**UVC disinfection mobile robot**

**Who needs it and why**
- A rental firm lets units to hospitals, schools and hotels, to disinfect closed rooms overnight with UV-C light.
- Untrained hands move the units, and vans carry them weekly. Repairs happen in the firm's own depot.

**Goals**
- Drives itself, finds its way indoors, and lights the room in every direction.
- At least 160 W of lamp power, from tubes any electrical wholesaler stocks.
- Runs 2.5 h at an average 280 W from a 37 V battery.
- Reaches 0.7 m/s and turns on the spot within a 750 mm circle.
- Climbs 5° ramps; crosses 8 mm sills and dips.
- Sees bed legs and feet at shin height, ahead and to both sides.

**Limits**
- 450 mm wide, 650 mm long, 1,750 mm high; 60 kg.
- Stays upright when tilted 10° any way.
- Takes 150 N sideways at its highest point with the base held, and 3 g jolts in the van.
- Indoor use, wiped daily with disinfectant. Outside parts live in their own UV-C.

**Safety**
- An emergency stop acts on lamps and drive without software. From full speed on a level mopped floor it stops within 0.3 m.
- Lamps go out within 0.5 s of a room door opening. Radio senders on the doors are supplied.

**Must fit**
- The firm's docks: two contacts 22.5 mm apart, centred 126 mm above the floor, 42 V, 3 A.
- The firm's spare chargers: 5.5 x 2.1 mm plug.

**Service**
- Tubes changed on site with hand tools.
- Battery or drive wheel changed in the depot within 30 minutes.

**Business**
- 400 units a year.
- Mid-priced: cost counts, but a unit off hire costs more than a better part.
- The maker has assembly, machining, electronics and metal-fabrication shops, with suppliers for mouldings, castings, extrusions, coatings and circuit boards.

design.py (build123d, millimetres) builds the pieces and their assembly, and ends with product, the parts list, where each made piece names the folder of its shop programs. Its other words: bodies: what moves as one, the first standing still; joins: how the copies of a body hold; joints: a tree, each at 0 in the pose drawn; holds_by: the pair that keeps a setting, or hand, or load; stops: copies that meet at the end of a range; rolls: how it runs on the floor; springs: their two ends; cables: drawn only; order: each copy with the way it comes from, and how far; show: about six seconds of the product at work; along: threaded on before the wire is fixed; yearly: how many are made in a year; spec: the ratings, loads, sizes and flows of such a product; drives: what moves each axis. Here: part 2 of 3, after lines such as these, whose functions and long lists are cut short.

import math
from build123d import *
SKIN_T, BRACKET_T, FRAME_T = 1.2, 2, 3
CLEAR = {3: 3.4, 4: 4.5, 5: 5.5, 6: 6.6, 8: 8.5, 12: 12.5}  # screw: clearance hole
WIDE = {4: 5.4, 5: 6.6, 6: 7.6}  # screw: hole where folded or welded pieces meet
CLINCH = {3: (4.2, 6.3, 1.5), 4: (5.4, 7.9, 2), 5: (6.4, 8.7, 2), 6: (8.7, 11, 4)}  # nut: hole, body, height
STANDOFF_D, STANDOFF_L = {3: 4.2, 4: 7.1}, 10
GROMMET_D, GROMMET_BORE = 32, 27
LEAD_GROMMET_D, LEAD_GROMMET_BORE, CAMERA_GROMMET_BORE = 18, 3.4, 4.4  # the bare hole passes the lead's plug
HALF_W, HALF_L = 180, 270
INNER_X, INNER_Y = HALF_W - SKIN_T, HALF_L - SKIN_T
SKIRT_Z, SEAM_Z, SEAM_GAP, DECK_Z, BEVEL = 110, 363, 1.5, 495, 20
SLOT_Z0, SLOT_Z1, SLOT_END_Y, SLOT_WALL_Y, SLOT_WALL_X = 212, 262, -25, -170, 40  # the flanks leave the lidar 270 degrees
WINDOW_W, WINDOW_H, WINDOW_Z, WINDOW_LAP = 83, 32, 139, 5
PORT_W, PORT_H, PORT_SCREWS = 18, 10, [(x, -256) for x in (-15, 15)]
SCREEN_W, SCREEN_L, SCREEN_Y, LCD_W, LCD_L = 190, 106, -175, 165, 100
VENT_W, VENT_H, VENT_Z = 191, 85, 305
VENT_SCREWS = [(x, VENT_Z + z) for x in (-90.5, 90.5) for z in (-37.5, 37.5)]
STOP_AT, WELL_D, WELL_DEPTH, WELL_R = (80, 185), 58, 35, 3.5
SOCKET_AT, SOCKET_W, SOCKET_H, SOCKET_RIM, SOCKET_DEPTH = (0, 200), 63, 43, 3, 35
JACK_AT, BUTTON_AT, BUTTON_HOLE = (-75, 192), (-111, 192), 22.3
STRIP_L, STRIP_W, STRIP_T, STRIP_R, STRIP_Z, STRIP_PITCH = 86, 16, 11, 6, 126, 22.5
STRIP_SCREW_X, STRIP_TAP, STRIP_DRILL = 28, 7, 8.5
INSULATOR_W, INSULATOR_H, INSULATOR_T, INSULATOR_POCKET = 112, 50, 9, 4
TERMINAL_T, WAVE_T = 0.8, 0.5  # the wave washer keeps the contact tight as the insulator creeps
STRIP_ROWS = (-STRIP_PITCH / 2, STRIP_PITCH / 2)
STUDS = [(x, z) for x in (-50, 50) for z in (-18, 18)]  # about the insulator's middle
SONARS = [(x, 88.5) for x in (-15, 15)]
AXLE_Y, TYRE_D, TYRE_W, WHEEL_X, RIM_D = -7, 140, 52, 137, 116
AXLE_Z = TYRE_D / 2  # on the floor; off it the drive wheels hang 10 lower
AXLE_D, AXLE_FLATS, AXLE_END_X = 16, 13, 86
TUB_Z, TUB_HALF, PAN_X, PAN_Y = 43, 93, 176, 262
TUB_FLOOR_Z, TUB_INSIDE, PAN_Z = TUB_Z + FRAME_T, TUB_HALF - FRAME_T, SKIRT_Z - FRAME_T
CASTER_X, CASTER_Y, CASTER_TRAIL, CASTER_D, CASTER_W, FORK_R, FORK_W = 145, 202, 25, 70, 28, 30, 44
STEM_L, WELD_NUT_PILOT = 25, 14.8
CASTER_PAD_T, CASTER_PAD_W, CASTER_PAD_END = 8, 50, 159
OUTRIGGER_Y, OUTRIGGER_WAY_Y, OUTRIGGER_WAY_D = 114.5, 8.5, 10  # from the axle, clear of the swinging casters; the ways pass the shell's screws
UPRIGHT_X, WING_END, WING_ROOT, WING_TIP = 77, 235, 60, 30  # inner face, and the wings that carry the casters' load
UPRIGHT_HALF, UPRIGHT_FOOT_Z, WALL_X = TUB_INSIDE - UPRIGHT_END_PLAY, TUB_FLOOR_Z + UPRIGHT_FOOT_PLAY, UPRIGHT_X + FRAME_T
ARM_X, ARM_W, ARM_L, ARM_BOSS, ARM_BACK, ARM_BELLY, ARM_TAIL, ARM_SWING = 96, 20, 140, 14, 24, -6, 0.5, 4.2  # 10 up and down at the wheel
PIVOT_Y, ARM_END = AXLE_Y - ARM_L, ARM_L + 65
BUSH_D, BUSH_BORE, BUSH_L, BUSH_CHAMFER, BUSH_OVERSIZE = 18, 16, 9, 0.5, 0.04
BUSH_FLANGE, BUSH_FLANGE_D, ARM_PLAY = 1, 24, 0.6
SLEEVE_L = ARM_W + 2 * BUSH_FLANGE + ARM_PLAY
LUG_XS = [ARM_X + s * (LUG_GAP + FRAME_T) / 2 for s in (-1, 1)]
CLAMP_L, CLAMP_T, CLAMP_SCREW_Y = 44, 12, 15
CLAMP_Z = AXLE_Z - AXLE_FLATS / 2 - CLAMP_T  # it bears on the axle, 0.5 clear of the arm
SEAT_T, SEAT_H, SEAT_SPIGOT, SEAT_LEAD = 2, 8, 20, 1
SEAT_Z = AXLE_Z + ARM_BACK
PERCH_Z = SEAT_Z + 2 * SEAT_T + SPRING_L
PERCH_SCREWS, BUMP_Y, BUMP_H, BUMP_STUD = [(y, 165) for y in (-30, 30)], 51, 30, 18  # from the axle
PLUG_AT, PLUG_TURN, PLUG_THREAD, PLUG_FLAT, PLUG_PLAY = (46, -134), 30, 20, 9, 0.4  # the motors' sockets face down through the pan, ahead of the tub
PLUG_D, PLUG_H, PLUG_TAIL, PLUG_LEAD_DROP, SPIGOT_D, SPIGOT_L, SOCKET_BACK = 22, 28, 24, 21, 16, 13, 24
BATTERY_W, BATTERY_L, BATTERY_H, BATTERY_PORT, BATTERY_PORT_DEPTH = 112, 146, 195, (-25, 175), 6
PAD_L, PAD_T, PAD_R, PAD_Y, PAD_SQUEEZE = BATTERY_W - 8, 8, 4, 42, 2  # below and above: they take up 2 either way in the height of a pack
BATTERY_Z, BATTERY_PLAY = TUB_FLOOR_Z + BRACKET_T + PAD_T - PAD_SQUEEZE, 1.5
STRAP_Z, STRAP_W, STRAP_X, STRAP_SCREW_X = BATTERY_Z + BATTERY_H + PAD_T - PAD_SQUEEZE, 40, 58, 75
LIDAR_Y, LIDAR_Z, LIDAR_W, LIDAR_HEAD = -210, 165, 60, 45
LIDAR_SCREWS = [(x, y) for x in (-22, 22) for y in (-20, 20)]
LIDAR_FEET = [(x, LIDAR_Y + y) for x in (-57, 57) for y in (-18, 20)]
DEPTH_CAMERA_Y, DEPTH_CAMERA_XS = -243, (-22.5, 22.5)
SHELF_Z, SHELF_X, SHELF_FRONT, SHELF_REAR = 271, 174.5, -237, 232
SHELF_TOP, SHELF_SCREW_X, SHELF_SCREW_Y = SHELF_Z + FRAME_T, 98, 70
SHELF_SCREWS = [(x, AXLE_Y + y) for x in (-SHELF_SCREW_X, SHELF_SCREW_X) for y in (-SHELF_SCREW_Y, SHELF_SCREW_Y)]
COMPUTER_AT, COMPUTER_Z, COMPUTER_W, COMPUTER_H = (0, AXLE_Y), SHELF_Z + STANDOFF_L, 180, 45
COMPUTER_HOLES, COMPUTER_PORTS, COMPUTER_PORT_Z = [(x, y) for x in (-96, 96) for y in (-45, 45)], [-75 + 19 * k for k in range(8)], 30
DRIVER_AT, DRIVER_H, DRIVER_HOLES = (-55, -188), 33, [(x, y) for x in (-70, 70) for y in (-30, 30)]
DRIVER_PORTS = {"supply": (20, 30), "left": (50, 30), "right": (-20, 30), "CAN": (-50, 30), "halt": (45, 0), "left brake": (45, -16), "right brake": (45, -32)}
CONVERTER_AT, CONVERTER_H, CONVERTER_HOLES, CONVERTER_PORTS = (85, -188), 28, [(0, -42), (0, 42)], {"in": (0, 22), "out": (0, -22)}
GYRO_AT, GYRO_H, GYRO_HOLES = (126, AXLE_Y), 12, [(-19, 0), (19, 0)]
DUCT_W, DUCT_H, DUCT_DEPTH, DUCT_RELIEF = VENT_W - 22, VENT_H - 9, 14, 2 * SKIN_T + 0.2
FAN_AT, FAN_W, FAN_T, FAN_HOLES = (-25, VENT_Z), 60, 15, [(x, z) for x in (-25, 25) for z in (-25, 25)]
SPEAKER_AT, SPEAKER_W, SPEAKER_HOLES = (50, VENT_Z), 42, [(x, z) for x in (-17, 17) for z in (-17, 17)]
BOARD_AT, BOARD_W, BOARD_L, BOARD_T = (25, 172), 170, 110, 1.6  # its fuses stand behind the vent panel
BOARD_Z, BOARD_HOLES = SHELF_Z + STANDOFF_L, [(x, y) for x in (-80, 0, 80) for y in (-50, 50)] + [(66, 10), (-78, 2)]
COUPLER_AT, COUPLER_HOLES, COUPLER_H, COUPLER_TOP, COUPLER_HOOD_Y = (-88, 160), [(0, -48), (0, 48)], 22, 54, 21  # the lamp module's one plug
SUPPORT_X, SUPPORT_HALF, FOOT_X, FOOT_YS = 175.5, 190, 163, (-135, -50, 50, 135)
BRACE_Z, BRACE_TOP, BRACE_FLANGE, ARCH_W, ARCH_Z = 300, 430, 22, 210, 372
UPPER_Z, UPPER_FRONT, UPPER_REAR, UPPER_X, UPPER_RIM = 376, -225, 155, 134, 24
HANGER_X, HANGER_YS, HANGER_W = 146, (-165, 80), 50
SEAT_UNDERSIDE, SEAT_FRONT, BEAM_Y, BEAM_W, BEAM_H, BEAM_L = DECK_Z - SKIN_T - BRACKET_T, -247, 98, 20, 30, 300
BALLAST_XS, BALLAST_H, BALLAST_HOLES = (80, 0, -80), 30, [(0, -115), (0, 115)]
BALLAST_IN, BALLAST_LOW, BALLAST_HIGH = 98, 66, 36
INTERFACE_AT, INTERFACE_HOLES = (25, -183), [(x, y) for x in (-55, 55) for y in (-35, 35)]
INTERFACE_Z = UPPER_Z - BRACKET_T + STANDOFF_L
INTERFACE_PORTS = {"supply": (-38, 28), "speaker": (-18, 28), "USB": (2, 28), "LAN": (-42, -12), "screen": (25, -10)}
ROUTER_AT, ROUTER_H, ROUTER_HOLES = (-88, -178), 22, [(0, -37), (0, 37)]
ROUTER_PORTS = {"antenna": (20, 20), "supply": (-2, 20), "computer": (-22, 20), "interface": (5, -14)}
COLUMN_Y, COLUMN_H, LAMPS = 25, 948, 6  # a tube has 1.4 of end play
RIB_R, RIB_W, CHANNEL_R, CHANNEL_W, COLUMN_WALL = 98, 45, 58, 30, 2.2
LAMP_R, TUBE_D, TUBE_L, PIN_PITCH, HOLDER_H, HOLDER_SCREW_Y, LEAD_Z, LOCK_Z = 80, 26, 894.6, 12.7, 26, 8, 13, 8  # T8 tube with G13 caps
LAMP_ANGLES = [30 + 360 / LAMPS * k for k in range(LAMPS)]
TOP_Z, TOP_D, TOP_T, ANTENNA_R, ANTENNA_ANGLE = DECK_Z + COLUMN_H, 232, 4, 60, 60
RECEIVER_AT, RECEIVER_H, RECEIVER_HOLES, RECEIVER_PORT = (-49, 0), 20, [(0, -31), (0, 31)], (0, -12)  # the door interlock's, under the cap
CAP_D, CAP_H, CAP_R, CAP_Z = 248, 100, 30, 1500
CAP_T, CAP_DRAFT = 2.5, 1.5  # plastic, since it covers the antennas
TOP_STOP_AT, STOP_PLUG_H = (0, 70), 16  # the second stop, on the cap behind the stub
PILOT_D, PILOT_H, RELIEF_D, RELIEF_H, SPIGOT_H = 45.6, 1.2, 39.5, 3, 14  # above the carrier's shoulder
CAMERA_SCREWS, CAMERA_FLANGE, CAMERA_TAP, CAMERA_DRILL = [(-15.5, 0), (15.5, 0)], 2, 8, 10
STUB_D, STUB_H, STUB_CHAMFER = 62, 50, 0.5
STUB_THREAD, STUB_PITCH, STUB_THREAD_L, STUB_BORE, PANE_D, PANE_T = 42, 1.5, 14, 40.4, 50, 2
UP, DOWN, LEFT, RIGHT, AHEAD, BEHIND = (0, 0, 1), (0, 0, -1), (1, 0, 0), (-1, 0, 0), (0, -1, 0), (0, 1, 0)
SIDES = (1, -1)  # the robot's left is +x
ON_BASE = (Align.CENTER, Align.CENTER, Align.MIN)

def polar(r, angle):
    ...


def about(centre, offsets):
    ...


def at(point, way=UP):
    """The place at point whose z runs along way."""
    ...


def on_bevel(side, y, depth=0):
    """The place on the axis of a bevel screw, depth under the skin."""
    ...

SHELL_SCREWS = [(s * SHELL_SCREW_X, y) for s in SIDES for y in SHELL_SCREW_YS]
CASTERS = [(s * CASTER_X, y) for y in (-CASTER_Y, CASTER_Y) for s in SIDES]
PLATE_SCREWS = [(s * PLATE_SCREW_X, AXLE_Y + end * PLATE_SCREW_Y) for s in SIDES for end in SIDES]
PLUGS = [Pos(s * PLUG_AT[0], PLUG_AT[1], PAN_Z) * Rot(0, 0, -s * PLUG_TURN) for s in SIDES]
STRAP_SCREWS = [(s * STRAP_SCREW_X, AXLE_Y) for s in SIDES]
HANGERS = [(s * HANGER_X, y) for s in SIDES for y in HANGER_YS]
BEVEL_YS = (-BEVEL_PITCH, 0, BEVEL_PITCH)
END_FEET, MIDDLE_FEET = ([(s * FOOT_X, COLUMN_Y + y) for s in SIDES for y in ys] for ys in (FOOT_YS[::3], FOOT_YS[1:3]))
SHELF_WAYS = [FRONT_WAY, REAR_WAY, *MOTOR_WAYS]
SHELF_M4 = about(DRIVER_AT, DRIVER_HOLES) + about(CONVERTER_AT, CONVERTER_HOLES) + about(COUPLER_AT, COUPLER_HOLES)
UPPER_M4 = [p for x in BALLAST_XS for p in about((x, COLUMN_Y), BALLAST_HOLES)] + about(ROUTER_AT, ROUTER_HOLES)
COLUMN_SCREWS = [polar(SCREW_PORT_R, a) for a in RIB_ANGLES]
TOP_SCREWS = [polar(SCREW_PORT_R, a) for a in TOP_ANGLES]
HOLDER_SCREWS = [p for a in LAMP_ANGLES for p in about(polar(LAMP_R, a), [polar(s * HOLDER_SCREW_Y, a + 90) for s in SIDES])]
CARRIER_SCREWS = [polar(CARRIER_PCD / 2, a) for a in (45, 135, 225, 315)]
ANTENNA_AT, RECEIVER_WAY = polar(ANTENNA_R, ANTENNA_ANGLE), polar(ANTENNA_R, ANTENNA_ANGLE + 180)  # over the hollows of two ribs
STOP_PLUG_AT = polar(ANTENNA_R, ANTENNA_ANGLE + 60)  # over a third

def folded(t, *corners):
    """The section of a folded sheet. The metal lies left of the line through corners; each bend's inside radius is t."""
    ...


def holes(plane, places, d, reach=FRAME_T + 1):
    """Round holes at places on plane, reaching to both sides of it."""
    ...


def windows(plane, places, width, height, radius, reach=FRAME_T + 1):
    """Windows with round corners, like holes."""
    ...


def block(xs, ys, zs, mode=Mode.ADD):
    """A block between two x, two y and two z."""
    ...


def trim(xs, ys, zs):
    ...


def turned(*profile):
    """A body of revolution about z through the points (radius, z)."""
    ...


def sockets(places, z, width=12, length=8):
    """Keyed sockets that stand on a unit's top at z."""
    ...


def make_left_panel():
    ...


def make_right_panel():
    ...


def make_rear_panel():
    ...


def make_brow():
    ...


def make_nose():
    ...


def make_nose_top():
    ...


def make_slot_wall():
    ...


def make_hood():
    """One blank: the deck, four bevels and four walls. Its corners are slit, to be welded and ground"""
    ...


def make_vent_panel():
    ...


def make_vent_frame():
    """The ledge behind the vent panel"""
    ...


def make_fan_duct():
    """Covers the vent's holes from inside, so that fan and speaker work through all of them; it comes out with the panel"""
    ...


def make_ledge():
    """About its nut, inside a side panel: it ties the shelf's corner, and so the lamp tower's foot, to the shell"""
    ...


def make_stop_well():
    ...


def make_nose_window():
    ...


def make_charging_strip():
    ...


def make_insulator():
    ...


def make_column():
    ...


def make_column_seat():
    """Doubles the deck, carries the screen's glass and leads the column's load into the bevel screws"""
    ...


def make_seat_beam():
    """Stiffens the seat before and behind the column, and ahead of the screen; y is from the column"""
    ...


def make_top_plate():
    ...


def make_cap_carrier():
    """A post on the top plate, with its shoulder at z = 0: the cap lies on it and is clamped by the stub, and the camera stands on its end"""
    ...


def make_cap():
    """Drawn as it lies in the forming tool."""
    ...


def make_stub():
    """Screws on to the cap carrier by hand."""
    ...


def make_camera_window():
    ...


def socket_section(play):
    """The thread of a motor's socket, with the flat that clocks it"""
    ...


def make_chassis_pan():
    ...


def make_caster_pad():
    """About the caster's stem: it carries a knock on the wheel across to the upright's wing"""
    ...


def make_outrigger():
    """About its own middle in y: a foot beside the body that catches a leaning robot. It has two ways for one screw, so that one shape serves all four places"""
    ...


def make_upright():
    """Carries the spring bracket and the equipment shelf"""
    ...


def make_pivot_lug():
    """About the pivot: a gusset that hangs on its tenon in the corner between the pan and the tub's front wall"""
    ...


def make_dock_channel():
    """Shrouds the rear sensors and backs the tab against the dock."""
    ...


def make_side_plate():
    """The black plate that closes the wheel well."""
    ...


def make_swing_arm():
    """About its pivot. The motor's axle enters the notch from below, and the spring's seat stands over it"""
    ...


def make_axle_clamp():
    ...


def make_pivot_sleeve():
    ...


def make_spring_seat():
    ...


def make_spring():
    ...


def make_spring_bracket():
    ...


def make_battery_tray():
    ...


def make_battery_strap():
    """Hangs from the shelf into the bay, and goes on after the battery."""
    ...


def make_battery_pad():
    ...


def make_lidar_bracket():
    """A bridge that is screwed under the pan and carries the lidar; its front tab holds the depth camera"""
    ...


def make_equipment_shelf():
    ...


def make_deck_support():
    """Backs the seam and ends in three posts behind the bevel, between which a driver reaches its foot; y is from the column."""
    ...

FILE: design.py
def make_deck_brace():
    """Keeps the two supports upright; a hand passes under its arch from the vent to the fuses and the lamp module's plug."""
    x, y = SUPPORT_X - BRACKET_T, COLUMN_Y + SUPPORT_HALF
    with BuildPart() as brace:
        extrude(Plane.XY.offset(BRACE_Z) * folded(BRACKET_T, (x, y - BRACE_FLANGE), (x, y), (-x, y), (-x, y - BRACE_FLANGE)), BRACE_TOP - BRACE_Z)
        windows(Plane.XZ.offset(-y), [(0, BRACE_Z)], ARCH_W, 2 * (ARCH_Z - BRACE_Z), 20)
    return brace.part


def make_ballast_shelf():
    """Hangs under the column seat, so that the lamps' leads stay plugged when the lamp module is lifted off."""
    floor, top = UPPER_Z - BRACKET_T, Plane.XY.offset(UPPER_Z)
    half = [(UPPER_X, floor), (UPPER_X, SEAT_UNDERSIDE - BRACKET_T), (HANGER_X + 9, SEAT_UNDERSIDE - BRACKET_T)]
    ends = [UPPER_FRONT - 20, *[y - s * HANGER_W / 2 for y in HANGER_YS for s in SIDES], UPPER_REAR + 20]
    with BuildPart() as shelf:
        extrude(Plane.XZ.offset(-UPPER_REAR) * folded(BRACKET_T, *[(-x, z) for x, z in reversed(half)], *half), UPPER_REAR - UPPER_FRONT)
        for front, rear in zip(ends[::2], ends[1::2]):
            windows(Plane.YZ, [((front + rear) / 2, DECK_Z)], rear - front, 2 * (DECK_Z - UPPER_Z - UPPER_RIM), 10, reach=HALF_W)
        windows(top, [(s * 40, COLUMN_Y) for s in SIDES], 30, 200, 12)  # air passes between the ballasts
        holes(Plane.XY.offset(SEAT_UNDERSIDE), HANGERS, WIDE[4])
        holes(top, UPPER_M4, CLINCH[4][0])
        holes(top, about(INTERFACE_AT, INTERFACE_HOLES), STANDOFF_D[3])
    return shelf.part


def make_power_board():
    with BuildPart() as board:
        Box(BOARD_W, BOARD_L, BOARD_T, align=ON_BASE)
        holes(Plane.XY, BOARD_HOLES, 3.2)
    return board.part


# ---- Hub motor, bought as a unit
BEARING_ZS, STACK_HALF, SHOULDER_Z = (-24, 11), 11, ARM_X + ARM_W / 2 - WHEEL_X
MAGNET_R, MAGNET_T, BACK_IRON_T = 50, 2, 4  # the magnets' steel ring is cast into the rotor
BACK_IRON_R = MAGNET_R + MAGNET_T + BACK_IRON_T


def make_motor_axle():
    end, r = AXLE_END_X - WHEEL_X, AXLE_D / 2
    with BuildPart() as axle:
        turned((4, end), (r - 0.5, end), (r, end + 0.5), (r, SHOULDER_Z), (11, SHOULDER_Z), (11, -24), (8.5, -24), (8.5, -14), (10, -14), (10, 11),
               (8.5, 11), (8.5, 21), (0, 21), (0, -8), (4, -8))
        for s in SIDES:
            trim((-r, r), (s * AXLE_FLATS / 2, s * r), (end, SHOULDER_Z))
    return axle.part


def make_motor_stator():
    with BuildPart() as stator:
        with BuildSketch():
            Circle(33)
            with PolarLocations(40, 18):
                Rectangle(16, 6)
                with Locations((8.5, 0)):
                    Rectangle(3, 14)
            Circle(49.5, mode=Mode.INTERSECT)
            Circle(27, mode=Mode.SUBTRACT)
        extrude(amount=STACK_HALF, both=True)
        turned((10, -3), (27, -3), (27, 3), (10, 3))
    return stator.part


def make_motor_winding():
    with BuildPart() as winding:
        turned((33.5, -16), (46, -16), (46, 16), (33.5, 16))
        with PolarLocations(40, 18):
            Box(16, 6, 2 * STACK_HALF, mode=Mode.SUBTRACT)
    return winding.part


def make_motor_magnets():
    """Twenty magnets on the steel ring that closes their flux."""
    with BuildPart() as magnets:
        turned((MAGNET_R, -STACK_HALF), (BACK_IRON_R, -STACK_HALF), (BACK_IRON_R, STACK_HALF), (MAGNET_R, STACK_HALF))
        with PolarLocations(MAGNET_R, 20):
            Box(2 * MAGNET_T, 1.5, 2 * STACK_HALF, mode=Mode.SUBTRACT)
    return magnets.part


def make_motor_shell():
    r, face = RIM_D / 2, TYRE_W / 2
    with BuildPart() as shell:
        turned((0, 22), (14, 22), (14, 21), (17.5, 21), (17.5, 11), (21, 11), (21, 19), (53, 19), (53, -21), (r, -21), (r, face), (0, face))
        Cylinder(BACK_IRON_R, 2 * STACK_HALF, mode=Mode.SUBTRACT)
        with BuildSketch(Plane.XY.offset(face)):
            with PolarLocations(46, 6):
                Trapezoid(30, 16, 65, rotation=90)
        extrude(amount=-4, mode=Mode.SUBTRACT)
    return shell.part


def make_motor_cover():
    with BuildPart() as cover:
        turned((11.5, -25), (RIM_D / 2, -25), (RIM_D / 2, -21), (21, -21), (21, -14), (17.5, -14), (17.5, -24), (14, -24), (14, -24.3), (11.5, -24.3))
    return cover.part


def make_tyre():
    with BuildPart() as tyre:
        Cylinder(TYRE_D / 2, TYRE_W)
        fillet(tyre.edges().filter_by(GeomType.CIRCLE), 9)
        Hole(RIM_D / 2)
    return tyre.part


# ---- Caster, bought as a unit; it stands on z = 0 and trails toward +y
def make_caster_stem():
    with BuildPart() as stem:
        turned((0, PAN_Z - 10), (10, PAN_Z - 10), (10, PAN_Z - 8.1), (5, PAN_Z - 8.1), (5, PAN_Z - 5), (FORK_R + 1, PAN_Z - 5), (FORK_R + 1, PAN_Z - 2),
               (FORK_R - 1, PAN_Z), (6, PAN_Z), (6, PAN_Z + STEM_L), (0, PAN_Z + STEM_L))
        for s in SIDES:
            trim((-FORK_R, FORK_R), (s * 27.5, s * (FORK_R + 1)), (PAN_Z - 5, PAN_Z))  # flats for the spanner
    return stem.part


def fork_plan(wall, reach):
    """The fork from above, wall inside its skin: round at the swivel, with parallel cheeks at the wheel."""
    with BuildSketch() as plan:
        Circle(FORK_R - wall)
        x, y = polar(FORK_R - wall, 32)
        cheek = FORK_W / 2 - wall
        Polygon((x, y), (cheek, y + 4.2), (cheek, reach), (-cheek, reach), (-cheek, y + 4.2), (-x, y), align=None)
    return plan.sketch


def make_caster_fork():
    top, low, reach, wall = PAN_Z - 5.1, CASTER_D / 2 - 7, CASTER_TRAIL + 17, 2.9
    with BuildPart() as fork:
        extrude(Plane.XY.offset(low) * fork_plan(0, reach), top - low)
        extrude(Plane.XY.offset(low) * fork_plan(wall, reach + 1), top - low - wall, mode=Mode.SUBTRACT)
        with BuildSketch(Plane.YZ):
            Polygon((-FORK_R - 1, low), (CASTER_TRAIL - 8, low), (-FORK_R - 1, 88), align=None)
            Polygon((FORK_R - 1, top), (reach, top - 12), (reach, top), align=None)
        extrude(amount=FORK_R + 1, both=True, mode=Mode.SUBTRACT)
        holes(Plane.XY.offset(top), [(0, 0)], 10.1)
        with BuildSketch(Plane.YZ.offset(-FORK_W / 2 - 4)):
            with Locations((CASTER_TRAIL, CASTER_D / 2)):
                RegularPolygon(5, 6, major_radius=False)
        extrude(amount=FORK_W + 8)
        with Locations(at((0, CASTER_TRAIL, CASTER_D / 2), LEFT)):
            Cylinder(7, CASTER_W + 0.4, mode=Mode.SUBTRACT)
            Cylinder(3.97, FORK_W)
    return fork.part


def make_caster_wheel():
    with BuildPart() as wheel:
        Cylinder(CASTER_D / 2, CASTER_W)
        fillet(wheel.edges().filter_by(GeomType.CIRCLE), 11)
        with Locations(*[(0, 0, s * CASTER_W / 2) for s in SIDES]):
            Torus(15, 3, mode=Mode.SUBTRACT)
        Hole(4)
    return wheel.part


# ---- Other bought units
def make_tube():
    """T8 with G13 caps; the pins lie across the holder's slot, as when it is locked."""
    with BuildPart() as tube:
        r = TUBE_D / 2
        turned((0, 0), (r - 1, 0), (r - 0.3, 1), (r - 0.3, 12), (r, 13), (r, TUBE_L - 13), (r - 0.3, TUBE_L - 12), (r - 0.3, TUBE_L - 1), (r - 1, TUBE_L), (0, TUBE_L))
        with Locations(*[(0, s * PIN_PITCH / 2, z) for s in SIDES for z in (0, TUBE_L)]):
            Cylinder(1.2, 14)
    return tube.part


def make_lampholder():
    """G13: the pins enter by the slot from +x and turn in the ring groove; its own lead leaves toward -x."""
    with BuildPart() as holder:
        Cylinder(TUBE_D / 2, HOLDER_H, align=ON_BASE)
        with BuildSketch(Plane.XY.offset(HOLDER_H)):
            Circle(PIN_PITCH / 2 + 1.2)
            Circle(PIN_PITCH / 2 - 1.2, mode=Mode.SUBTRACT)
            with Locations((-PIN_PITCH / 2, 0)):
                Rectangle(TUBE_D, 2.8, align=(Align.MIN, Align.CENTER))
            with Locations(*[polar(PIN_PITCH / 2 + 1.8, pin + s * 14) for pin in (90, 270) for s in SIDES]):
                Circle(1, mode=Mode.SUBTRACT)  # the contacts' detents
        extrude(amount=-8, mode=Mode.SUBTRACT)
        holes(Plane.XY, [(0, s * HOLDER_SCREW_Y) for s in SIDES], 3, 9)
        holes(Plane.YZ.offset(TUBE_D / 2), [(0, LOCK_Z)], 4, 6)
        holes(Plane.YZ.offset(-TUBE_D / 2), [(0, LEAD_Z)], LEAD_GROMMET_BORE, 4)
    return holder.part


def make_battery():
    with BuildPart() as battery:
        Box(BATTERY_W, BATTERY_L, BATTERY_H, align=ON_BASE)
        fillet(battery.edges(), 3)
        windows(Plane.XZ.offset(-BATTERY_L / 2), [BATTERY_PORT], 16, 8.5, 1, reach=BATTERY_PORT_DEPTH)  # XT60 socket
        for s in SIDES:  # lifting loops
            block((-42, 42), (s * 40, s * 60), (BATTERY_H, BATTERY_H + 18))
            trim((-40, 40), (s * 40, s * 60), (BATTERY_H, BATTERY_H + 16))
    return battery.part


def make_lidar():
    height, head = SLOT_Z0 - 4 - LIDAR_Z, SLOT_Z1 - 3 - LIDAR_Z
    with BuildPart() as lidar:
        Box(LIDAR_W, LIDAR_W, height, align=ON_BASE)
        fillet(lidar.edges().filter_by(Axis.Z), 4)
        turned((0, height), (LIDAR_W / 2 - 0.1, height), (LIDAR_W / 2 - 0.1, height + 5), (LIDAR_HEAD / 2, height + 6), (LIDAR_HEAD / 2, head - 1), (LIDAR_HEAD / 2 - 1, head), (0, head))
        holes(Plane.XY, LIDAR_SCREWS, 3, 8)
    return lidar.part


def make_depth_camera():
    with BuildPart() as camera:
        with BuildSketch():
            SlotOverall(90, 25)
        extrude(amount=22)
        holes(Plane.XY.offset(22), [(x, 0) for x in (-30, -12, 12, 30)], 9, 1)
        holes(Plane.XY, [(x, 0) for x in DEPTH_CAMERA_XS], 3, 6)
    return camera.part


def make_top_camera():
    with BuildPart() as camera:
        turned((0, 0), (19, 0), (19, CAMERA_FLANGE), (11.5, CAMERA_FLANGE), (11.5, 18), (8, 21), (8, 34), (6, 34), (6, 33), (0, 33))
        holes(Plane.XY, CAMERA_SCREWS, CLEAR[3])
    return camera.part


def make_screen():
    with BuildPart() as screen:
        with BuildSketch():
            RectangleRounded(SCREEN_W, SCREEN_L, 3)
        extrude(amount=SKIN_T)
        block((-LCD_W / 2, LCD_W / 2), (-LCD_L / 2, LCD_L / 2), (-6, 0))
    return screen.part


def flanged_case(plate, case, height, places, screw):
    """A unit's case on its base plate, which has the fixing holes."""
    Box(*plate, BRACKET_T, align=ON_BASE)
    Box(*case, height, align=ON_BASE)
    holes(Plane.XY, places, CLEAR[screw])


def make_computer():
    with BuildPart() as computer:
        flanged_case((COMPUTER_W + 22, 104), (COMPUTER_W, COMPUTER_W), COMPUTER_H, COMPUTER_HOLES, 4)
        with Locations((0, 0, COMPUTER_H)), GridLocations(10, 0, 17, 1):
            Box(6, COMPUTER_W, 12, mode=Mode.SUBTRACT)
        windows(Plane.YZ.offset(-COMPUTER_W / 2), [(y, COMPUTER_PORT_Z) for y in COMPUTER_PORTS], 14, 9, 1, reach=2)
    return computer.part


def make_motor_driver():
    with BuildPart() as driver:
        flanged_case((150, 94), (128, 94), DRIVER_H, DRIVER_HOLES, 4)
        sockets(DRIVER_PORTS.values(), DRIVER_H, 22, 10)
    return driver.part


def make_converter():
    with BuildPart() as converter:
        flanged_case((60, 94), (60, 72), CONVERTER_H, CONVERTER_HOLES, 4)
        sockets(CONVERTER_PORTS.values(), CONVERTER_H)
    return converter.part


def make_module_plug():
    """Both halves, mated. The base's harness enters the fixed half; the hood, with the lamp module's harness, is pulled up by its latches."""
    with BuildPart() as plug:
        flanged_case((40, 108), (40, 84), COUPLER_H, COUPLER_HOLES, 4)
        with Locations((0, COUPLER_HOOD_Y, COUPLER_H)):
            Box(34, 38, COUPLER_TOP - COUPLER_H, align=ON_BASE)
            Box(40, 14, 18, align=ON_BASE)
    return plug.part


def make_gyro():
    with BuildPart() as gyro:
        flanged_case((46, 28), (28, 28), GYRO_H, GYRO_HOLES, 3)
        sockets([(0, 0)], GYRO_H)
    return gyro.part


def make_ballast():
    with BuildPart() as ballast:
        flanged_case((42, 240), (42, 218), BALLAST_H, BALLAST_HOLES, 4)
        sockets([(0, y) for y in (BALLAST_IN, -BALLAST_LOW, -BALLAST_HIGH, BALLAST_HIGH, BALLAST_LOW)], BALLAST_H)
    return ballast.part


def make_router():
    with BuildPart() as router:
        flanged_case((70, 84), (70, 62), ROUTER_H, ROUTER_HOLES, 4)
        sockets(ROUTER_PORTS.values(), ROUTER_H)
    return router.part


def make_door_receiver():
    with BuildPart() as receiver:
        flanged_case((40, 72), (40, 52), RECEIVER_H, RECEIVER_HOLES, 3)
        sockets([RECEIVER_PORT], RECEIVER_H)
    return receiver.part


def make_interface_board():
    with BuildPart() as board:
        Box(120, 80, BOARD_T, align=ON_BASE)
        block((-25, 0), (-32, -7), (0, 8))
        sockets(INTERFACE_PORTS.values(), BOARD_T)
        holes(Plane.XY, INTERFACE_HOLES, 3.2)
    return board.part


def make_fan():
    with BuildPart() as fan:
        with BuildSketch():
            RectangleRounded(FAN_W, FAN_W, 4)
            Circle(FAN_W / 2 - 2, mode=Mode.SUBTRACT)
            Circle(13)
            with PolarLocations(20, 7):
                Rectangle(18, 3)
        extrude(amount=FAN_T)
        holes(Plane.XY, FAN_HOLES, CLEAR[4], FAN_T)
    return fan.part


def make_speaker():
    with BuildPart() as speaker:
        Box(SPEAKER_W, SPEAKER_W, BRACKET_T, align=ON_BASE)
        turned((0, 0), (18, 0), (18, 3), (11, 9), (11, 16), (0, 16))
        holes(Plane.XY, SPEAKER_HOLES, CLEAR[3])
    return speaker.part


def make_antenna():
    with BuildPart() as antenna:
        turned((0, 12), (17, 12), (20, 8), (20, 0), (6, 0), (6, -12), (0, -12))
    return antenna.part


def make_stop_plug():
    """Both halves, mated: the socket is clamped in the top plate, and the plug is pulled off upward by the cap's lead."""
    with BuildPart() as plug:
        turned((0, STOP_PLUG_H), (5, STOP_PLUG_H), (7, STOP_PLUG_H - 2), (7, 2), (9, 2), (9, 0), (6, 0), (6, -12), (0, -12))
    return plug.part


def make_service_port():
    """Its mouth lies at y = 0."""
    ear_y = PORT_SCREWS[0][1] + HALF_L
    with BuildPart() as port:
        block((-PORT_W / 2, PORT_W / 2), (0, 22), (0, PORT_H))
        block((-20, 20), (ear_y - 5, ear_y + 5), (0, BRACKET_T))
        windows(Plane.XZ, [(0, PORT_H / 2)], 7.5, 2.5, 1)  # micro USB
        holes(Plane.XY, about((0, HALF_L), PORT_SCREWS), CLEAR[3])
    return port.part


def make_stop_switch():
    with BuildPart() as switch:
        turned((0, 11), (13, 11), (15.5, 8), (15.5, 0), (11, 0), (11, -12), (10, -12), (10, -40), (0, -40))
    return switch.part


def make_stop_button():
    with BuildPart() as button:
        turned((0, 11), (9, 11), (9, 14), (15, 14), (15, 22), (0, 22))
        fillet(button.edges().filter_by(GeomType.CIRCLE).group_by(Axis.Z)[-1], 3)
        turned((0, 22), (10.5, 22), (9.5, 23), (0, 23))
    return button.part


def make_power_button():
    with BuildPart() as button:
        turned((0, 2), (8.5, 2), (8.5, 1), (9, 1), (9, 2), (11, 2), (12.5, 0.5), (12.5, 0), (11, 0), (11, -14), (10, -14), (10, -32), (0, -32))
    return button.part


def make_sonar():
    with BuildPart() as sonar:
        turned((0, 0.5), (6.5, 0.5), (6.5, 3), (9.5, 3), (11, 1), (11, 0), (9, 0), (9, -22), (0, -22))
    return sonar.part


def make_jack():
    with BuildPart() as jack:
        turned((0, -7), (2.8, -7), (2.8, 2), (5, 2), (5, 0), (4, 0), (4, -8), (3.25, -8), (3.25, -13), (0, -13))
    return jack.part


def make_power_socket():
    """Snaps into the panel; the flush flap over its socket and main switch is drawn as one with it"""
    x, y = SOCKET_W / 2 - SOCKET_RIM, SOCKET_H / 2 - SOCKET_RIM
    with BuildPart() as socket:
        with BuildSketch():
            RectangleRounded(SOCKET_W, SOCKET_H, 1.5)
        extrude(amount=1.5)
        with BuildSketch(Plane.XY.offset(1.5)):  # the seam between rim and flap
            RectangleRounded(2 * x, 2 * y, 1.6)
            RectangleRounded(2 * x - 1.2, 2 * y - 1.2, 1, mode=Mode.SUBTRACT)
        extrude(amount=-0.8, mode=Mode.SUBTRACT)
        block((-x, x), (-y, y), (-SOCKET_DEPTH, 0))
        for s in SIDES:
            with BuildSketch(Plane.XZ):
                Polygon((s * x, -SKIN_T), (s * (x + 0.7), -SKIN_T), (s * x, -8), align=None)
            extrude(amount=6, both=True)
            trim((s * (x - 1.5), s * (x - 3.5)), (-y, y), (-SOCKET_DEPTH, -1))
    return socket.part


def make_ring_terminal():
    with BuildPart() as terminal:
        Cylinder(4, TERMINAL_T, align=ON_BASE)
        block((0, 9), (-2, 2), (0, TERMINAL_T))
        block((7, 15), (-2, 2), (0, 4))
        Hole(2.15)
    return terminal.part


def make_grommet(d, bore, grip):
    """Its barb closes behind a wall as thick as grip."""
    r = d / 2
    with BuildPart() as grommet:
        turned((bore / 2, 1.5), (r + 2, 1.5), (r + 2, 0), (r, 0), (r, -grip), (r + 0.8, -grip), (r - 0.5, -grip - 2.5), (bore / 2, -grip - 2.5))
    return grommet.part


def make_lead_grommet(bore, grip):
    """Slit, to be laid round a lead that is already through the wall."""
    with BuildPart() as grommet:
        add(make_grommet(LEAD_GROMMET_D, bore, grip))
        trim((0, LEAD_GROMMET_D), (-0.1, 0.1), (-10, 10))
    return grommet.part


def make_motor_socket():
    """Its flange lies under the pan at z = 0; its keyed spigot points down and has a groove for the plug's latch."""
    r = SPIGOT_D / 2
    with BuildPart() as socket:
        extrude(socket_section(0), 12)
        turned((0, SOCKET_BACK), (r, SOCKET_BACK), (r, 0), (13, 0), (13, -2), (r, -2), (r, -4), (r - 0.6, -4), (r - 0.6, -6), (r, -6),
               (r, 1 - SPIGOT_L), (r - 1, -SPIGOT_L), (0, -SPIGOT_L))
        trim((-1.1, 1.1), (r - 1.5, r), (-SPIGOT_L, -6))
    return socket.part


def make_motor_plug():
    """On the motor's own lead, which leaves toward +y. It is pushed up on to its socket, and latches."""
    r, bore = PLUG_D / 2, SPIGOT_D / 2 + 0.05
    with BuildPart() as plug:
        turned((0, -SPIGOT_L), (bore, -SPIGOT_L), (bore, -6), (bore - 0.5, -6), (bore - 0.5, -5), (bore, -4), (bore, -2.5), (bore + 0.5, -2),
               (r, -2), (r, 2 - PLUG_H), (r - 2, -PLUG_H), (0, -PLUG_H))
        block((-1, 1), (bore - 1.4, bore + 1), (-SPIGOT_L, -7))
        with Locations(at((0, 0, -PLUG_LEAD_DROP), BEHIND)):
            Cylinder(5, PLUG_TAIL, align=ON_BASE)
    return plug.part


def make_pivot_bush():
    r, bore, flange, end = (BUSH_D + BUSH_OVERSIZE) / 2, BUSH_BORE / 2, BUSH_FLANGE_D / 2, BUSH_FLANGE - BUSH_L
    with BuildPart() as bush:
        turned((bore + 0.5, BUSH_FLANGE), (flange - 1, BUSH_FLANGE), (flange, BUSH_FLANGE / 2), (flange, 0), (r, 0), (r, end), (bore, end), (bore, BUSH_FLANGE / 2))
    return bush.part


def make_bump_stop():
    with BuildPart() as buffer:
        turned((0, BUMP_H), (10, BUMP_H), (10, 0), (3, 0), (3, -BUMP_STUD), (0, -BUMP_STUD))
    return buffer.part


def make_droop_stop():
    with BuildPart() as foot:
        turned((0, 0), (10, 0), (8.4, -10), (0, -10))
    return foot.part


# ---- Standard parts
HEADS = {  # diameter, height, key
    "ISO7380": {3: (5.7, 1.65, 2), 4: (7.6, 2.2, 2.5), 5: (9.5, 2.75, 3), 6: (10.5, 3.3, 4), 8: (14, 4.4, 5)},
    "ISO4762": {3: (5.5, 3, 2.5), 4: (7, 4, 3), 5: (8.5, 5, 4), 6: (10, 6, 5)},
}


def make_screw(standard, d, length):
    head, height, key = HEADS[standard][d]
    with BuildPart() as screw:
        Cylinder(head / 2, height, align=ON_BASE)
        fillet(screw.edges().group_by(Axis.Z)[-1], height * (0.8 if standard == "ISO7380" else 0.1))
        Cylinder(d / 2, length, align=(Align.CENTER, Align.CENTER, Align.MAX))
        with BuildSketch(Plane.XY.offset(height)):
            RegularPolygon(key / 2, 6, major_radius=False)
        extrude(amount=-0.6 * height, mode=Mode.SUBTRACT)
    return screw.part


def make_set_screw():
    with BuildPart() as screw:
        turned((0, -5), (2, -5), (2, 0), (1, 0), (1, -2), (0, -2))
    return screw.part


def make_nut(d, flats, height, collar=0):
    with BuildPart() as nut:
        with BuildSketch():
            RegularPolygon(flats / 2, 6, major_radius=False)
        extrude(amount=height)
        if collar:
            Cylinder(0.45 * flats, height + collar, align=ON_BASE)
        Hole(d / 2)
    return nut.part


def make_flange_nut():
    """DIN 6926, M8"""
    with BuildPart() as nut:
        add(make_nut(8, 13, 7, 2.4))
        turned((4, 0), (8.9, 0), (8.9, 1.2), (4, 3))
    return nut.part


def make_weld_nut():
    """DIN 929, M12"""
    with BuildPart() as nut:
        add(make_nut(12, 19, 9.2))
        turned((6, 0), (WELD_NUT_PILOT / 2, 0), (WELD_NUT_PILOT / 2, -0.8), (6, -0.8))
    return nut.part


def make_clinch_nut(d):
    shank, body, height = CLINCH[d]
    with BuildPart() as nut:
        turned((d / 2, -0.9), (shank / 2, -0.9), (shank / 2, 0), (body / 2, 0), (body / 2, height), (d / 2, height))
    return nut.part


def make_ring(bore, outside, height):
    with BuildPart() as ring:
        Cylinder(outside / 2, height, align=ON_BASE)
        if bore:
            Hole(bore / 2)
    return ring.part


# ---- Places
def level(places, z, way=UP):
    return [at((x, y, z), way) for x, y in places]


def upright(places, y, way=BEHIND):
    return [at((x, y, z), way) for x, z in places]


def abeam(places, x, outward=1):
    """On both sides, at (y from the axle, z)."""
    return [at((s * x, AXLE_Y + y, z), (s * outward, 0, 0)) for s in SIDES for y, z in places]


def twins(y):
    """A piece drawn for the left serves the right when it is turned about the middle line at y."""
    return [Pos(0, y) * Rot(0, 0, turn) for turn in (0, 180)]


def outboard(places, z):
    """Like level, with x toward the nearer side."""
    return [Pos(x, y, z) * Rot(0, 0, 180 * (x < 0)) for x, y in places]


AXLE, COLUMN, MIDDLE = Pos(0, AXLE_Y), Pos(0, COLUMN_Y), (0, COLUMN_Y)
WHEELS = [side * at((WHEEL_X, 0, AXLE_Z), LEFT) for side in twins(AXLE_Y)]
SWIVELS = [Pos(x, y) * Rot(0, 0, 180 * (y > 0)) for x, y in CASTERS]
CASTER_HUBS = [swivel * at((0, CASTER_TRAIL, CASTER_D / 2), LEFT) for swivel in SWIVELS]
LAMP_FEET = [COLUMN * Rot(0, 0, a) * Pos(LAMP_R, 0, DECK_Z) for a in LAMP_ANGLES]
SPRINGS = [(s * ARM_X, AXLE_Y) for s in SIDES]
BUMP_STOPS = about((0, BUMP_Y), SPRINGS)
WELL_Y, INSULATOR_Y, DUCT_Y = INNER_Y - WELL_DEPTH, INNER_Y - INSULATOR_T, INNER_Y - DUCT_DEPTH
TERMINALS = [(STRIP_SCREW_X, STRIP_Z + z) for z in STRIP_ROWS]
CARRIER_Z = CAP_Z - CAP_T
CAMERA_Z, (ANTENNA, RECEIVER) = CARRIER_Z + SPIGOT_H, about(MIDDLE, [ANTENNA_AT, RECEIVER_AT])
STOP_PLUG, TOP_STOP = about(MIDDLE, [STOP_PLUG_AT, TOP_STOP_AT])

if __name__ == "__main__":
    def many(piece, places):
        return [place * piece for place in places]

    def button(d, length, places):
        return many(make_screw("ISO7380", d, length), places)

    def socket_head(d, length, places):
        return many(make_screw("ISO4762", d, length), places)

    def clinch(d, places):
        return many(make_clinch_nut(d), places)

    assembly = Compound(children=[
        Pos() * make_chassis_pan(),  # Chassis pan-1
        *many(make_upright(), twins(AXLE_Y)),  # Upright
        *clinch(6, level(SHELF_SCREWS, SHELF_Z - FRAME_T, DOWN)),  # Shelf nut
        *clinch(6, abeam(PERCH_SCREWS, UPRIGHT_X, -1)),  # Bracket nut
        *many(make_pivot_lug(), [at((s * x - FRAME_T / 2, PIVOT_Y, AXLE_Z), LEFT) for s in SIDES for x in LUG_XS]),  # Pivot lug
        Pos(0, AXLE_Y, TUB_FLOOR_Z) * make_battery_tray(),  # Battery tray-1
        Pos() * make_dock_channel(),  # Dock channel-1
        *many(make_side_plate(), twins(AXLE_Y)),  # Side plate
        *clinch(4, level(PLATE_SCREWS, TUB_FLOOR_Z + BRACKET_T)),  # Side plate nut
        *button(4, 8, level(PLATE_SCREWS, TUB_Z, DOWN)),  # Side plate screw
        *many(make_swing_arm(), [Pos(s * ARM_X, PIVOT_Y, AXLE_Z) for s in SIDES]),  # Swing arm
        *many(make_pivot_bush(), [at((s * ARM_X + end * ARM_W / 2, PIVOT_Y, AXLE_Z), (end, 0, 0)) for s in SIDES for end in SIDES]),  # Pivot bush
        *many(make_pivot_sleeve(), abeam([(-ARM_L, AXLE_Z)], ARM_X - SLEEVE_L / 2)),  # Pivot sleeve
        *button(8, 40, abeam([(-ARM_L, AXLE_Z)], LUG_XS[1] + FRAME_T / 2)),  # Pivot bolt
        *many(make_flange_nut(), abeam([(-ARM_L, AXLE_Z)], LUG_XS[0] - FRAME_T / 2, -1)),  # Pivot nut
        *many(make_motor_axle(), WHEELS),  # Motor axle
        *many(make_motor_stator(), WHEELS),  # Motor stator
        *many(make_motor_winding(), WHEELS),  # Motor winding
        *many(make_ring(20, 50, 6), [wheel * Pos(0, 0, -9) for wheel in WHEELS]),  # Motor encoder
        *many(make_ring(17, 22.8, 10), [wheel * Pos(0, 0, z) for wheel in WHEELS for z in BEARING_ZS]),  # Motor bearing inner ring
        *many(make_ring(22.9, 35, 10), [wheel * Pos(0, 0, z) for wheel in WHEELS for z in BEARING_ZS]),  # Motor bearing outer ring
        *many(make_motor_shell(), WHEELS),  # Motor rotor
        *many(make_motor_magnets(), WHEELS),  # Motor magnets
        *many(make_motor_cover(), WHEELS),  # Motor cover
        *many(make_tyre(), WHEELS),  # Tyre
        *many(make_motor_socket(), PLUGS),  # Motor socket
        *many(make_nut(PLUG_THREAD, 24, 4), [place * Pos(0, 0, FRAME_T) for place in PLUGS]),  # Socket nut
        *many(make_motor_plug(), PLUGS),  # Motor plug
        *many(make_axle_clamp(), [side * Pos(ARM_X, 0, CLAMP_Z) for side in twins(AXLE_Y)]),  # Axle clamp
        *socket_head(6, 25, level([(s * ARM_X, AXLE_Y + end * CLAMP_SCREW_Y) for s in SIDES for end in SIDES], CLAMP_Z, DOWN)),  # Clamp screw
        *many(make_spring_seat(), level(SPRINGS, SEAT_Z) + level(SPRINGS, PERCH_Z, DOWN)),  # Spring seat
        *socket_head(5, 16, level(SPRINGS, SEAT_Z + SEAT_H) + level(SPRINGS, PERCH_Z - SEAT_H, DOWN)),  # Seat screw
        *many(make_spring(), level(SPRINGS, SEAT_Z + SEAT_T)),  # Spring
        *many(make_spring_bracket(), twins(AXLE_Y)),  # Spring bracket
        *clinch(5, level(SPRINGS, PERCH_Z + FRAME_T)),  # Seat nut
        *button(6, 12, abeam(PERCH_SCREWS, WALL_X + FRAME_T)),  # Bracket screw
        *many(make_bump_stop(), level(BUMP_STOPS, PERCH_Z, DOWN)),  # Bump stop
        *many(make_nut(6, 10, 5.2, 1.8), level(BUMP_STOPS, PERCH_Z + FRAME_T)),  # Bump stop nut
        *many(make_droop_stop(), level(BUMP_STOPS, TUB_FLOOR_Z, DOWN)),  # Droop stop
        *many(make_caster_stem(), SWIVELS),  # Caster stem
        *many(make_caster_fork(), SWIVELS),  # Caster fork
        *many(make_caster_wheel(), CASTER_HUBS),  # Caster wheel
        *many(make_caster_pad(), outboard(CASTERS, SKIRT_Z)),  # Caster pad
        *many(make_outrigger(), [side * Pos(0, end * OUTRIGGER_Y) for side in twins(AXLE_Y) for end in SIDES]),  # Outrigger
        *many(make_weld_nut(), level(CASTERS, SKIRT_Z + CASTER_PAD_T)),  # Caster nut
        *many(make_battery_pad(), [Pos(0, AXLE_Y + s * PAD_Y, TUB_FLOOR_Z + BRACKET_T) for s in SIDES] + [Pos(0, AXLE_Y, STRAP_Z - PAD_T)]),  # Battery pad
        Pos(0, AXLE_Y, BATTERY_Z) * make_battery(),  # Battery-1
        AXLE * make_battery_strap(),  # Battery strap-1
        *clinch(5, level(STRAP_SCREWS, SHELF_Z, DOWN)),  # Strap nut
        *button(5, 10, level(STRAP_SCREWS, SHELF_TOP + FRAME_T)),  # Strap screw
        Pos() * make_lidar_bracket(),  # Lidar bracket-1
        Pos(0, LIDAR_Y, LIDAR_Z) * make_lidar(),  # Lidar-1
        *button(3, 8, level(about((0, LIDAR_Y), LIDAR_SCREWS), LIDAR_Z - BRACKET_T, DOWN)),  # Lidar screw
        at((0, DEPTH_CAMERA_Y, WINDOW_Z), AHEAD) * make_depth_camera(),  # Depth camera-1
        *button(3, 6, upright([(x, WINDOW_Z) for x in DEPTH_CAMERA_XS], DEPTH_CAMERA_Y + BRACKET_T)),  # Depth camera screw
        *clinch(4, level(LIDAR_FEET, SKIRT_Z)),  # Lidar bracket nut
        *button(4, 8, level(LIDAR_FEET, PAN_Z - BRACKET_T, DOWN)),  # Lidar bracket screw
        Pos() * make_left_panel(),  # Left panel-1
        Pos() * make_right_panel(),  # Right panel-1
        Pos() * make_rear_panel(),  # Rear panel-1
        Pos() * make_brow(),  # Brow-1
        Pos() * make_nose(),  # Nose-1
        Pos() * make_nose_top(),  # Nose top-1
        Pos() * make_slot_wall(),  # Slot wall-1
        *many(make_ledge(), outboard(END_FEET, 0)),  # Ledge
        *clinch(5, level(END_FEET, SHELF_Z - BRACKET_T, DOWN)),  # Ledge nut
        *clinch(4, level(SHELL_SCREWS, SKIRT_Z + SKIN_T)),  # Shell nut
        *button(4, 8, level(SHELL_SCREWS, PAN_Z, DOWN)),  # Shell screw
        at((0, -INNER_Y + PANE_T, WINDOW_Z), AHEAD) * make_nose_window(),  # Nose window-1
        Pos(0, -HALF_L, SEAM_Z) * make_service_port(),  # Service port-1
        *clinch(3, level(PORT_SCREWS, SEAM_Z - SKIN_T, DOWN)),  # Port nut
        *button(3, 6, level(PORT_SCREWS, SEAM_Z + BRACKET_T)),  # Port screw
        at((0, INNER_Y, VENT_Z), AHEAD) * make_vent_frame(),  # Vent frame-1
        at((0, HALF_L, VENT_Z), AHEAD) * make_vent_panel(),  # Vent panel-1
        *clinch(3, upright(VENT_SCREWS, INNER_Y - BRACKET_T, AHEAD)),  # Vent nut
        *button(3, 5, upright(VENT_SCREWS, HALF_L)),  # Vent screw
        *many(make_stop_well(), upright([STOP_AT], WELL_Y)),  # Stop well
        *many(make_stop_switch(), upright([STOP_AT], WELL_Y) + level([TOP_STOP], CAP_Z)),  # Stop switch
        *many(make_stop_button(), upright([STOP_AT], WELL_Y) + level([TOP_STOP], CAP_Z)),  # Stop button
        *many(make_power_button(), upright([BUTTON_AT], HALF_L)),  # Power button
        *many(make_nut(22, 25, 4), upright([STOP_AT], WELL_Y - SKIN_T, AHEAD) + upright([BUTTON_AT], INNER_Y, AHEAD) + level([TOP_STOP], CAP_Z - CAP_T, DOWN)),  # Button nut
        *many(make_power_socket(), upright([SOCKET_AT], HALF_L)),  # Power socket
        *many(make_jack(), upright([JACK_AT], HALF_L)),  # Charging jack
        *many(make_nut(8, 13, 4), upright([JACK_AT], INNER_Y, AHEAD)),  # Jack nut
        *many(make_sonar(), upright(SONARS, HALF_L)),  # Ultrasonic sensor
        *many(make_nut(18, 22, 4), upright(SONARS, INNER_Y, AHEAD)),  # Sensor nut
        *many(make_ring(0, 4, 16), upright(about((0, STRIP_Z), STUDS), INNER_Y, AHEAD)),  # Weld stud
        at((0, INSULATOR_Y, STRIP_Z), BEHIND) * make_insulator(),  # Insulator-1
        *many(make_nut(4, 7, 3.2, 1.8), upright(about((0, STRIP_Z), STUDS), INSULATOR_Y, AHEAD)),  # Insulator nut
        *many(make_charging_strip(), upright([(0, z) for _, z in TERMINALS], INNER_Y - INSULATOR_POCKET)),  # Charging strip
        *many(make_ring_terminal(), [place * Rot(0, 0, 180) for place in upright(TERMINALS, INSULATOR_Y, AHEAD)]),  # Ring terminal
        *many(make_ring(4.3, 9, WAVE_T), upright(TERMINALS, INSULATOR_Y - TERMINAL_T, AHEAD)),  # Terminal washer
        *socket_head(4, 12, upright(TERMINALS, INSULATOR_Y - TERMINAL_T - WAVE_T, AHEAD)),  # Terminal screw
        *socket_head(4, 10, upright([(-x, z) for x, z in TERMINALS], INSULATOR_Y, AHEAD)),  # Strip screw
        Pos() * make_equipment_shelf(),  # Equipment shelf-1
        *button(6, 12, level(SHELF_SCREWS, SHELF_TOP)),  # Shelf screw
        *clinch(5, level(MIDDLE_FEET, SHELF_Z, DOWN)),  # Foot nut
        *many(make_ring(3, STANDOFF_D[3], STANDOFF_L), level(about(BOARD_AT, BOARD_HOLES), SHELF_Z)),  # Board standoff
        *many(make_grommet(GROMMET_D, GROMMET_BORE, SKIN_T + BRACKET_T), level(SHELF_WAYS, SHELF_TOP) + level([MIDDLE], DECK_Z)),  # Grommet
        *many(make_ring(4, STANDOFF_D[4], STANDOFF_L), level(about(COMPUTER_AT, COMPUTER_HOLES), SHELF_Z)),  # Computer standoff
        Pos(*COMPUTER_AT, COMPUTER_Z) * make_computer(),  # Computer-1
        *button(4, 8, level(about(COMPUTER_AT, COMPUTER_HOLES), COMPUTER_Z + BRACKET_T)),  # Computer screw
        Pos(*COUPLER_AT, SHELF_TOP) * make_module_plug(),  # Module plug-1
        Pos(*DRIVER_AT, SHELF_TOP) * make_motor_driver(),  # Motor driver-1
        Pos(*CONVERTER_AT, SHELF_TOP) * make_converter(),  # Converter-1
        *clinch(4, level(SHELF_M4, SHELF_Z, DOWN)),  # Unit nut
        *button(4, 8, level(SHELF_M4, SHELF_TOP + BRACKET_T)),  # Unit screw
        Pos(*GYRO_AT, SHELF_TOP) * make_gyro(),  # Gyro-1
        *button(3, 6, level(about(GYRO_AT, GYRO_HOLES), SHELF_TOP + BRACKET_T)),  # Gyro screw
        Pos(*BOARD_AT, BOARD_Z) * make_power_board(),  # Power board-1
        *button(3, 6, level(about(BOARD_AT, BOARD_HOLES), BOARD_Z + BOARD_T)),  # Board screw
        at((0, DUCT_Y, VENT_Z), BEHIND) * make_fan_duct(),  # Fan duct-1
        *many(make_fan(), upright([FAN_AT], DUCT_Y, AHEAD)),  # Fan
        *clinch(4, upright(about(FAN_AT, FAN_HOLES), DUCT_Y + SKIN_T)),  # Fan nut
        *button(4, 20, upright(about(FAN_AT, FAN_HOLES), DUCT_Y - FAN_T, AHEAD)),  # Fan screw
        *many(make_speaker(), upright([SPEAKER_AT], DUCT_Y, AHEAD)),  # Speaker
        *clinch(3, upright(about(SPEAKER_AT, SPEAKER_HOLES), DUCT_Y + SKIN_T)),  # Speaker nut
        *button(3, 6, upright(about(SPEAKER_AT, SPEAKER_HOLES), DUCT_Y - BRACKET_T, AHEAD)),  # Speaker screw
        *many(make_deck_support(), twins(COLUMN_Y)),  # Deck support
        Pos() * make_deck_brace(),  # Deck brace-1
        *clinch(6, [on_bevel(s, COLUMN_Y + y, SKIN_T + 2 * BRACKET_T) * Rot(180, 0, 0) for s in SIDES for y in BEVEL_YS]),  # Bevel nut
        *button(5, 12, level(END_FEET + MIDDLE_FEET, SHELF_TOP + BRACKET_T)),  # Foot screw
        Pos() * make_ballast_shelf(),  # Ballast shelf-1
        *many(make_ring(0, 4, 12), level(HANGERS, DECK_Z - SKIN_T, DOWN)),  # Hanger stud
        *many(make_nut(4, 7, 3.2, 1.8), level(HANGERS, SEAT_UNDERSIDE - BRACKET_T, DOWN)),  # Hanger nut
        *clinch(4, level(UPPER_M4, UPPER_Z - BRACKET_T, DOWN)),  # Ballast nut
        *many(make_ring(3, STANDOFF_D[3], STANDOFF_L), level(about(INTERFACE_AT, INTERFACE_HOLES), UPPER_Z - BRACKET_T)),  # Interface standoff
        *many(make_ballast(), level([(x, COLUMN_Y) for x in BALLAST_XS], UPPER_Z)),  # Ballast
        Pos(*ROUTER_AT, UPPER_Z) * make_router(),  # Router-1
        *button(4, 8, level(UPPER_M4, UPPER_Z + BRACKET_T)),  # Ballast screw
        Pos(*INTERFACE_AT, INTERFACE_Z) * make_interface_board(),  # Interface board-1
        *button(3, 6, level(about(INTERFACE_AT, INTERFACE_HOLES), INTERFACE_Z + BOARD_T)),  # Interface screw
        Pos() * make_hood(),  # Hood-1
        Pos() * make_column_seat(),  # Column seat-1
        *many(make_seat_beam(), twins(COLUMN_Y) + twins(SEAT_FRONT + BEAM_Y + BEAM_W)[1:]),  # Seat beam
        *button(6, 10, [on_bevel(s, COLUMN_Y + y, SKIN_T) for s in SIDES for y in BEVEL_YS]),  # Bevel screw
        Pos(0, SCREEN_Y, DECK_Z - SKIN_T) * make_screen(),  # Touchscreen-1
        Pos(*MIDDLE, DECK_Z) * make_column(),  # Column-1
        *socket_head(6, 16, level(about(MIDDLE, COLUMN_SCREWS), SEAT_UNDERSIDE, DOWN)),  # Column screw
        *many(make_lead_grommet(LEAD_GROMMET_BORE, COLUMN_WALL), [COLUMN * Rot(0, 0, a) * at((CHANNEL_R, 0, z), LEFT) for z in (DECK_Z + LEAD_Z, TOP_Z - LEAD_Z) for a in LAMP_ANGLES]),  # Lead grommet
        *many(make_lampholder(), LAMP_FEET + [foot * Pos(0, 0, COLUMN_H) * Rot(180, 0, 0) for foot in LAMP_FEET]),  # Lampholder
        *button(3, 10, level(about(MIDDLE, HOLDER_SCREWS), SEAT_UNDERSIDE, DOWN) + level(about(MIDDLE, HOLDER_SCREWS), TOP_Z + TOP_T)),  # Holder screw
        *many(make_set_screw(), [foot * at((TUBE_D / 2 + 0.2, 0, LOCK_Z), LEFT) for foot in LAMP_FEET]),  # Lock screw
        *many(make_tube(), [foot * Pos(0, 0, HOLDER_H) for foot in LAMP_FEET]),  # UV lamp
        Pos(*MIDDLE, TOP_Z) * make_top_plate(),  # Top plate-1
        at((*MIDDLE, TOP_Z), DOWN) * make_lead_grommet(CAMERA_GROMMET_BORE, TOP_T),  # Camera grommet-1
        *socket_head(6, 16, level(about(MIDDLE, TOP_SCREWS), TOP_Z + TOP_T)),  # Top screw
        Pos(*ANTENNA, TOP_Z + TOP_T) * make_antenna(),  # Antenna-1
        at((*ANTENNA, TOP_Z), DOWN) * make_nut(12, 18, 6),  # Antenna nut-1
        Pos(*STOP_PLUG, TOP_Z + TOP_T) * make_stop_plug(),  # Stop plug-1
        at((*STOP_PLUG, TOP_Z), DOWN) * make_nut(12, 18, 6),  # Stop plug nut-1
        Pos(*RECEIVER, TOP_Z + TOP_T) * make_door_receiver(),  # Door receiver-1
        *button(3, 6, level(about(RECEIVER, RECEIVER_HOLES), TOP_Z + TOP_T + BRACKET_T)),  # Receiver screw
        *many(make_lead_grommet(CAMERA_GROMMET_BORE, TOP_T), level(about(MIDDLE, [RECEIVER_WAY]), TOP_Z, DOWN)),  # Receiver grommet
        Pos(*MIDDLE, CARRIER_Z) * make_cap_carrier(),  # Cap carrier-1
        *button(4, 12, level(about(MIDDLE, CARRIER_SCREWS), TOP_Z, DOWN)),  # Carrier screw
        Pos(*MIDDLE, CAMERA_Z) * make_top_camera(),  # Top camera-1
        *button(3, 8, level(about(MIDDLE, CAMERA_SCREWS), CAMERA_Z + CAMERA_FLANGE)),  # Camera screw
        at((*MIDDLE, CAP_Z), DOWN) * make_cap(),  # Cap-1
        Pos(*MIDDLE, CAP_Z) * make_stub(),  # Stub-1
        Pos(*MIDDLE, CAP_Z + STUB_H - PANE_T) * make_camera_window(),  # Camera window-1
    ])


# ---- The product
PORT_LANE = COMPUTER_Z + COMPUTER_PORT_Z  # heights at which the cables run
LOW_LANE, MID_LANE, HIGH_LANE, UPPER_LANE = SHELF_TOP + 43, SHELF_TOP + 52, SHELF_TOP + 72, UPPER_Z + 46


def each(name, last, first=1):
    return [f"{name}-{k}" for k in range(first, last + 1)]


def made(folder, material, finish, *threads):
    return {"folder": folder, "material": material, "finish": finish, **({"threads": list(threads)} if threads else {})}


def thread(male, d, pitch, start, end):
    return {"male": male, "d": d, "pitch": pitch, "from": start, "to": end}


def tapped(places, depth):
    """M3 holes in the underside of a unit."""
    return [thread(False, 3, 0.5, [x, y, 0], [x, y, depth]) for x, y in places]


def unit(name, finish, material, grams, threads=()):
    return {"bought": name, "finish": finish, "material": material, "grams": grams, "threads": list(threads)}


def standard(size, *names, finish=None):
    return {name: {"bought": size, **({"finish": finish} if finish else {})} for name in names}


def put(names, way=None, travel=30):
    step = {"put": [names] if isinstance(names, str) else names}
    return {**step, "from": way, "travel": travel} if way else step


def group(name, *steps):
    return {"group": name, "steps": list(steps)}


def joined(names, host, how):
    return [[name, host, how] for name in names]


def lead(d, *corners, finish="black rubber", moving=("frame", 0)):
    """A cable along corners, each rounded to five diameters or as far as its legs allow. moving: a body, and how many points ride on it."""
    line = [Vector(*c) for c in corners]
    ways = [(b - a).normalized() for a, b in zip(line, line[1:])]
    wanted = [0, *(5 * d * math.tan(math.radians(m.get_angle(n)) / 2) for m, n in zip(ways, ways[1:])), 0]
    fits = [min(1, ((b - a).length - 1) / (u + v or 1)) for a, b, u, v in zip(line, line[1:], wanted, wanted[1:])]
    points = [(line[0], ways[0])]
    for k in range(1, len(line) - 1):
        back = wanted[k] * min(fits[k - 1], fits[k])
        points += [(line[k] - ways[k - 1] * back, ways[k - 1]), (line[k] + ways[k] * back, ways[k])]
    points.append((line[-1], ways[-1]))
    through = [[moving[0] if k < moving[1] else "frame", [round(v, 2) for v in p], [round(v, 4) for v in way]] for k, (p, way) in enumerate(points)]
    return {"d": d, "finish": finish, "through": through}


def port(centre, offset, z):
    """The mouth of a socket that stands on a unit's top at z."""
    return (*about(centre, [offset])[0], z + 5)
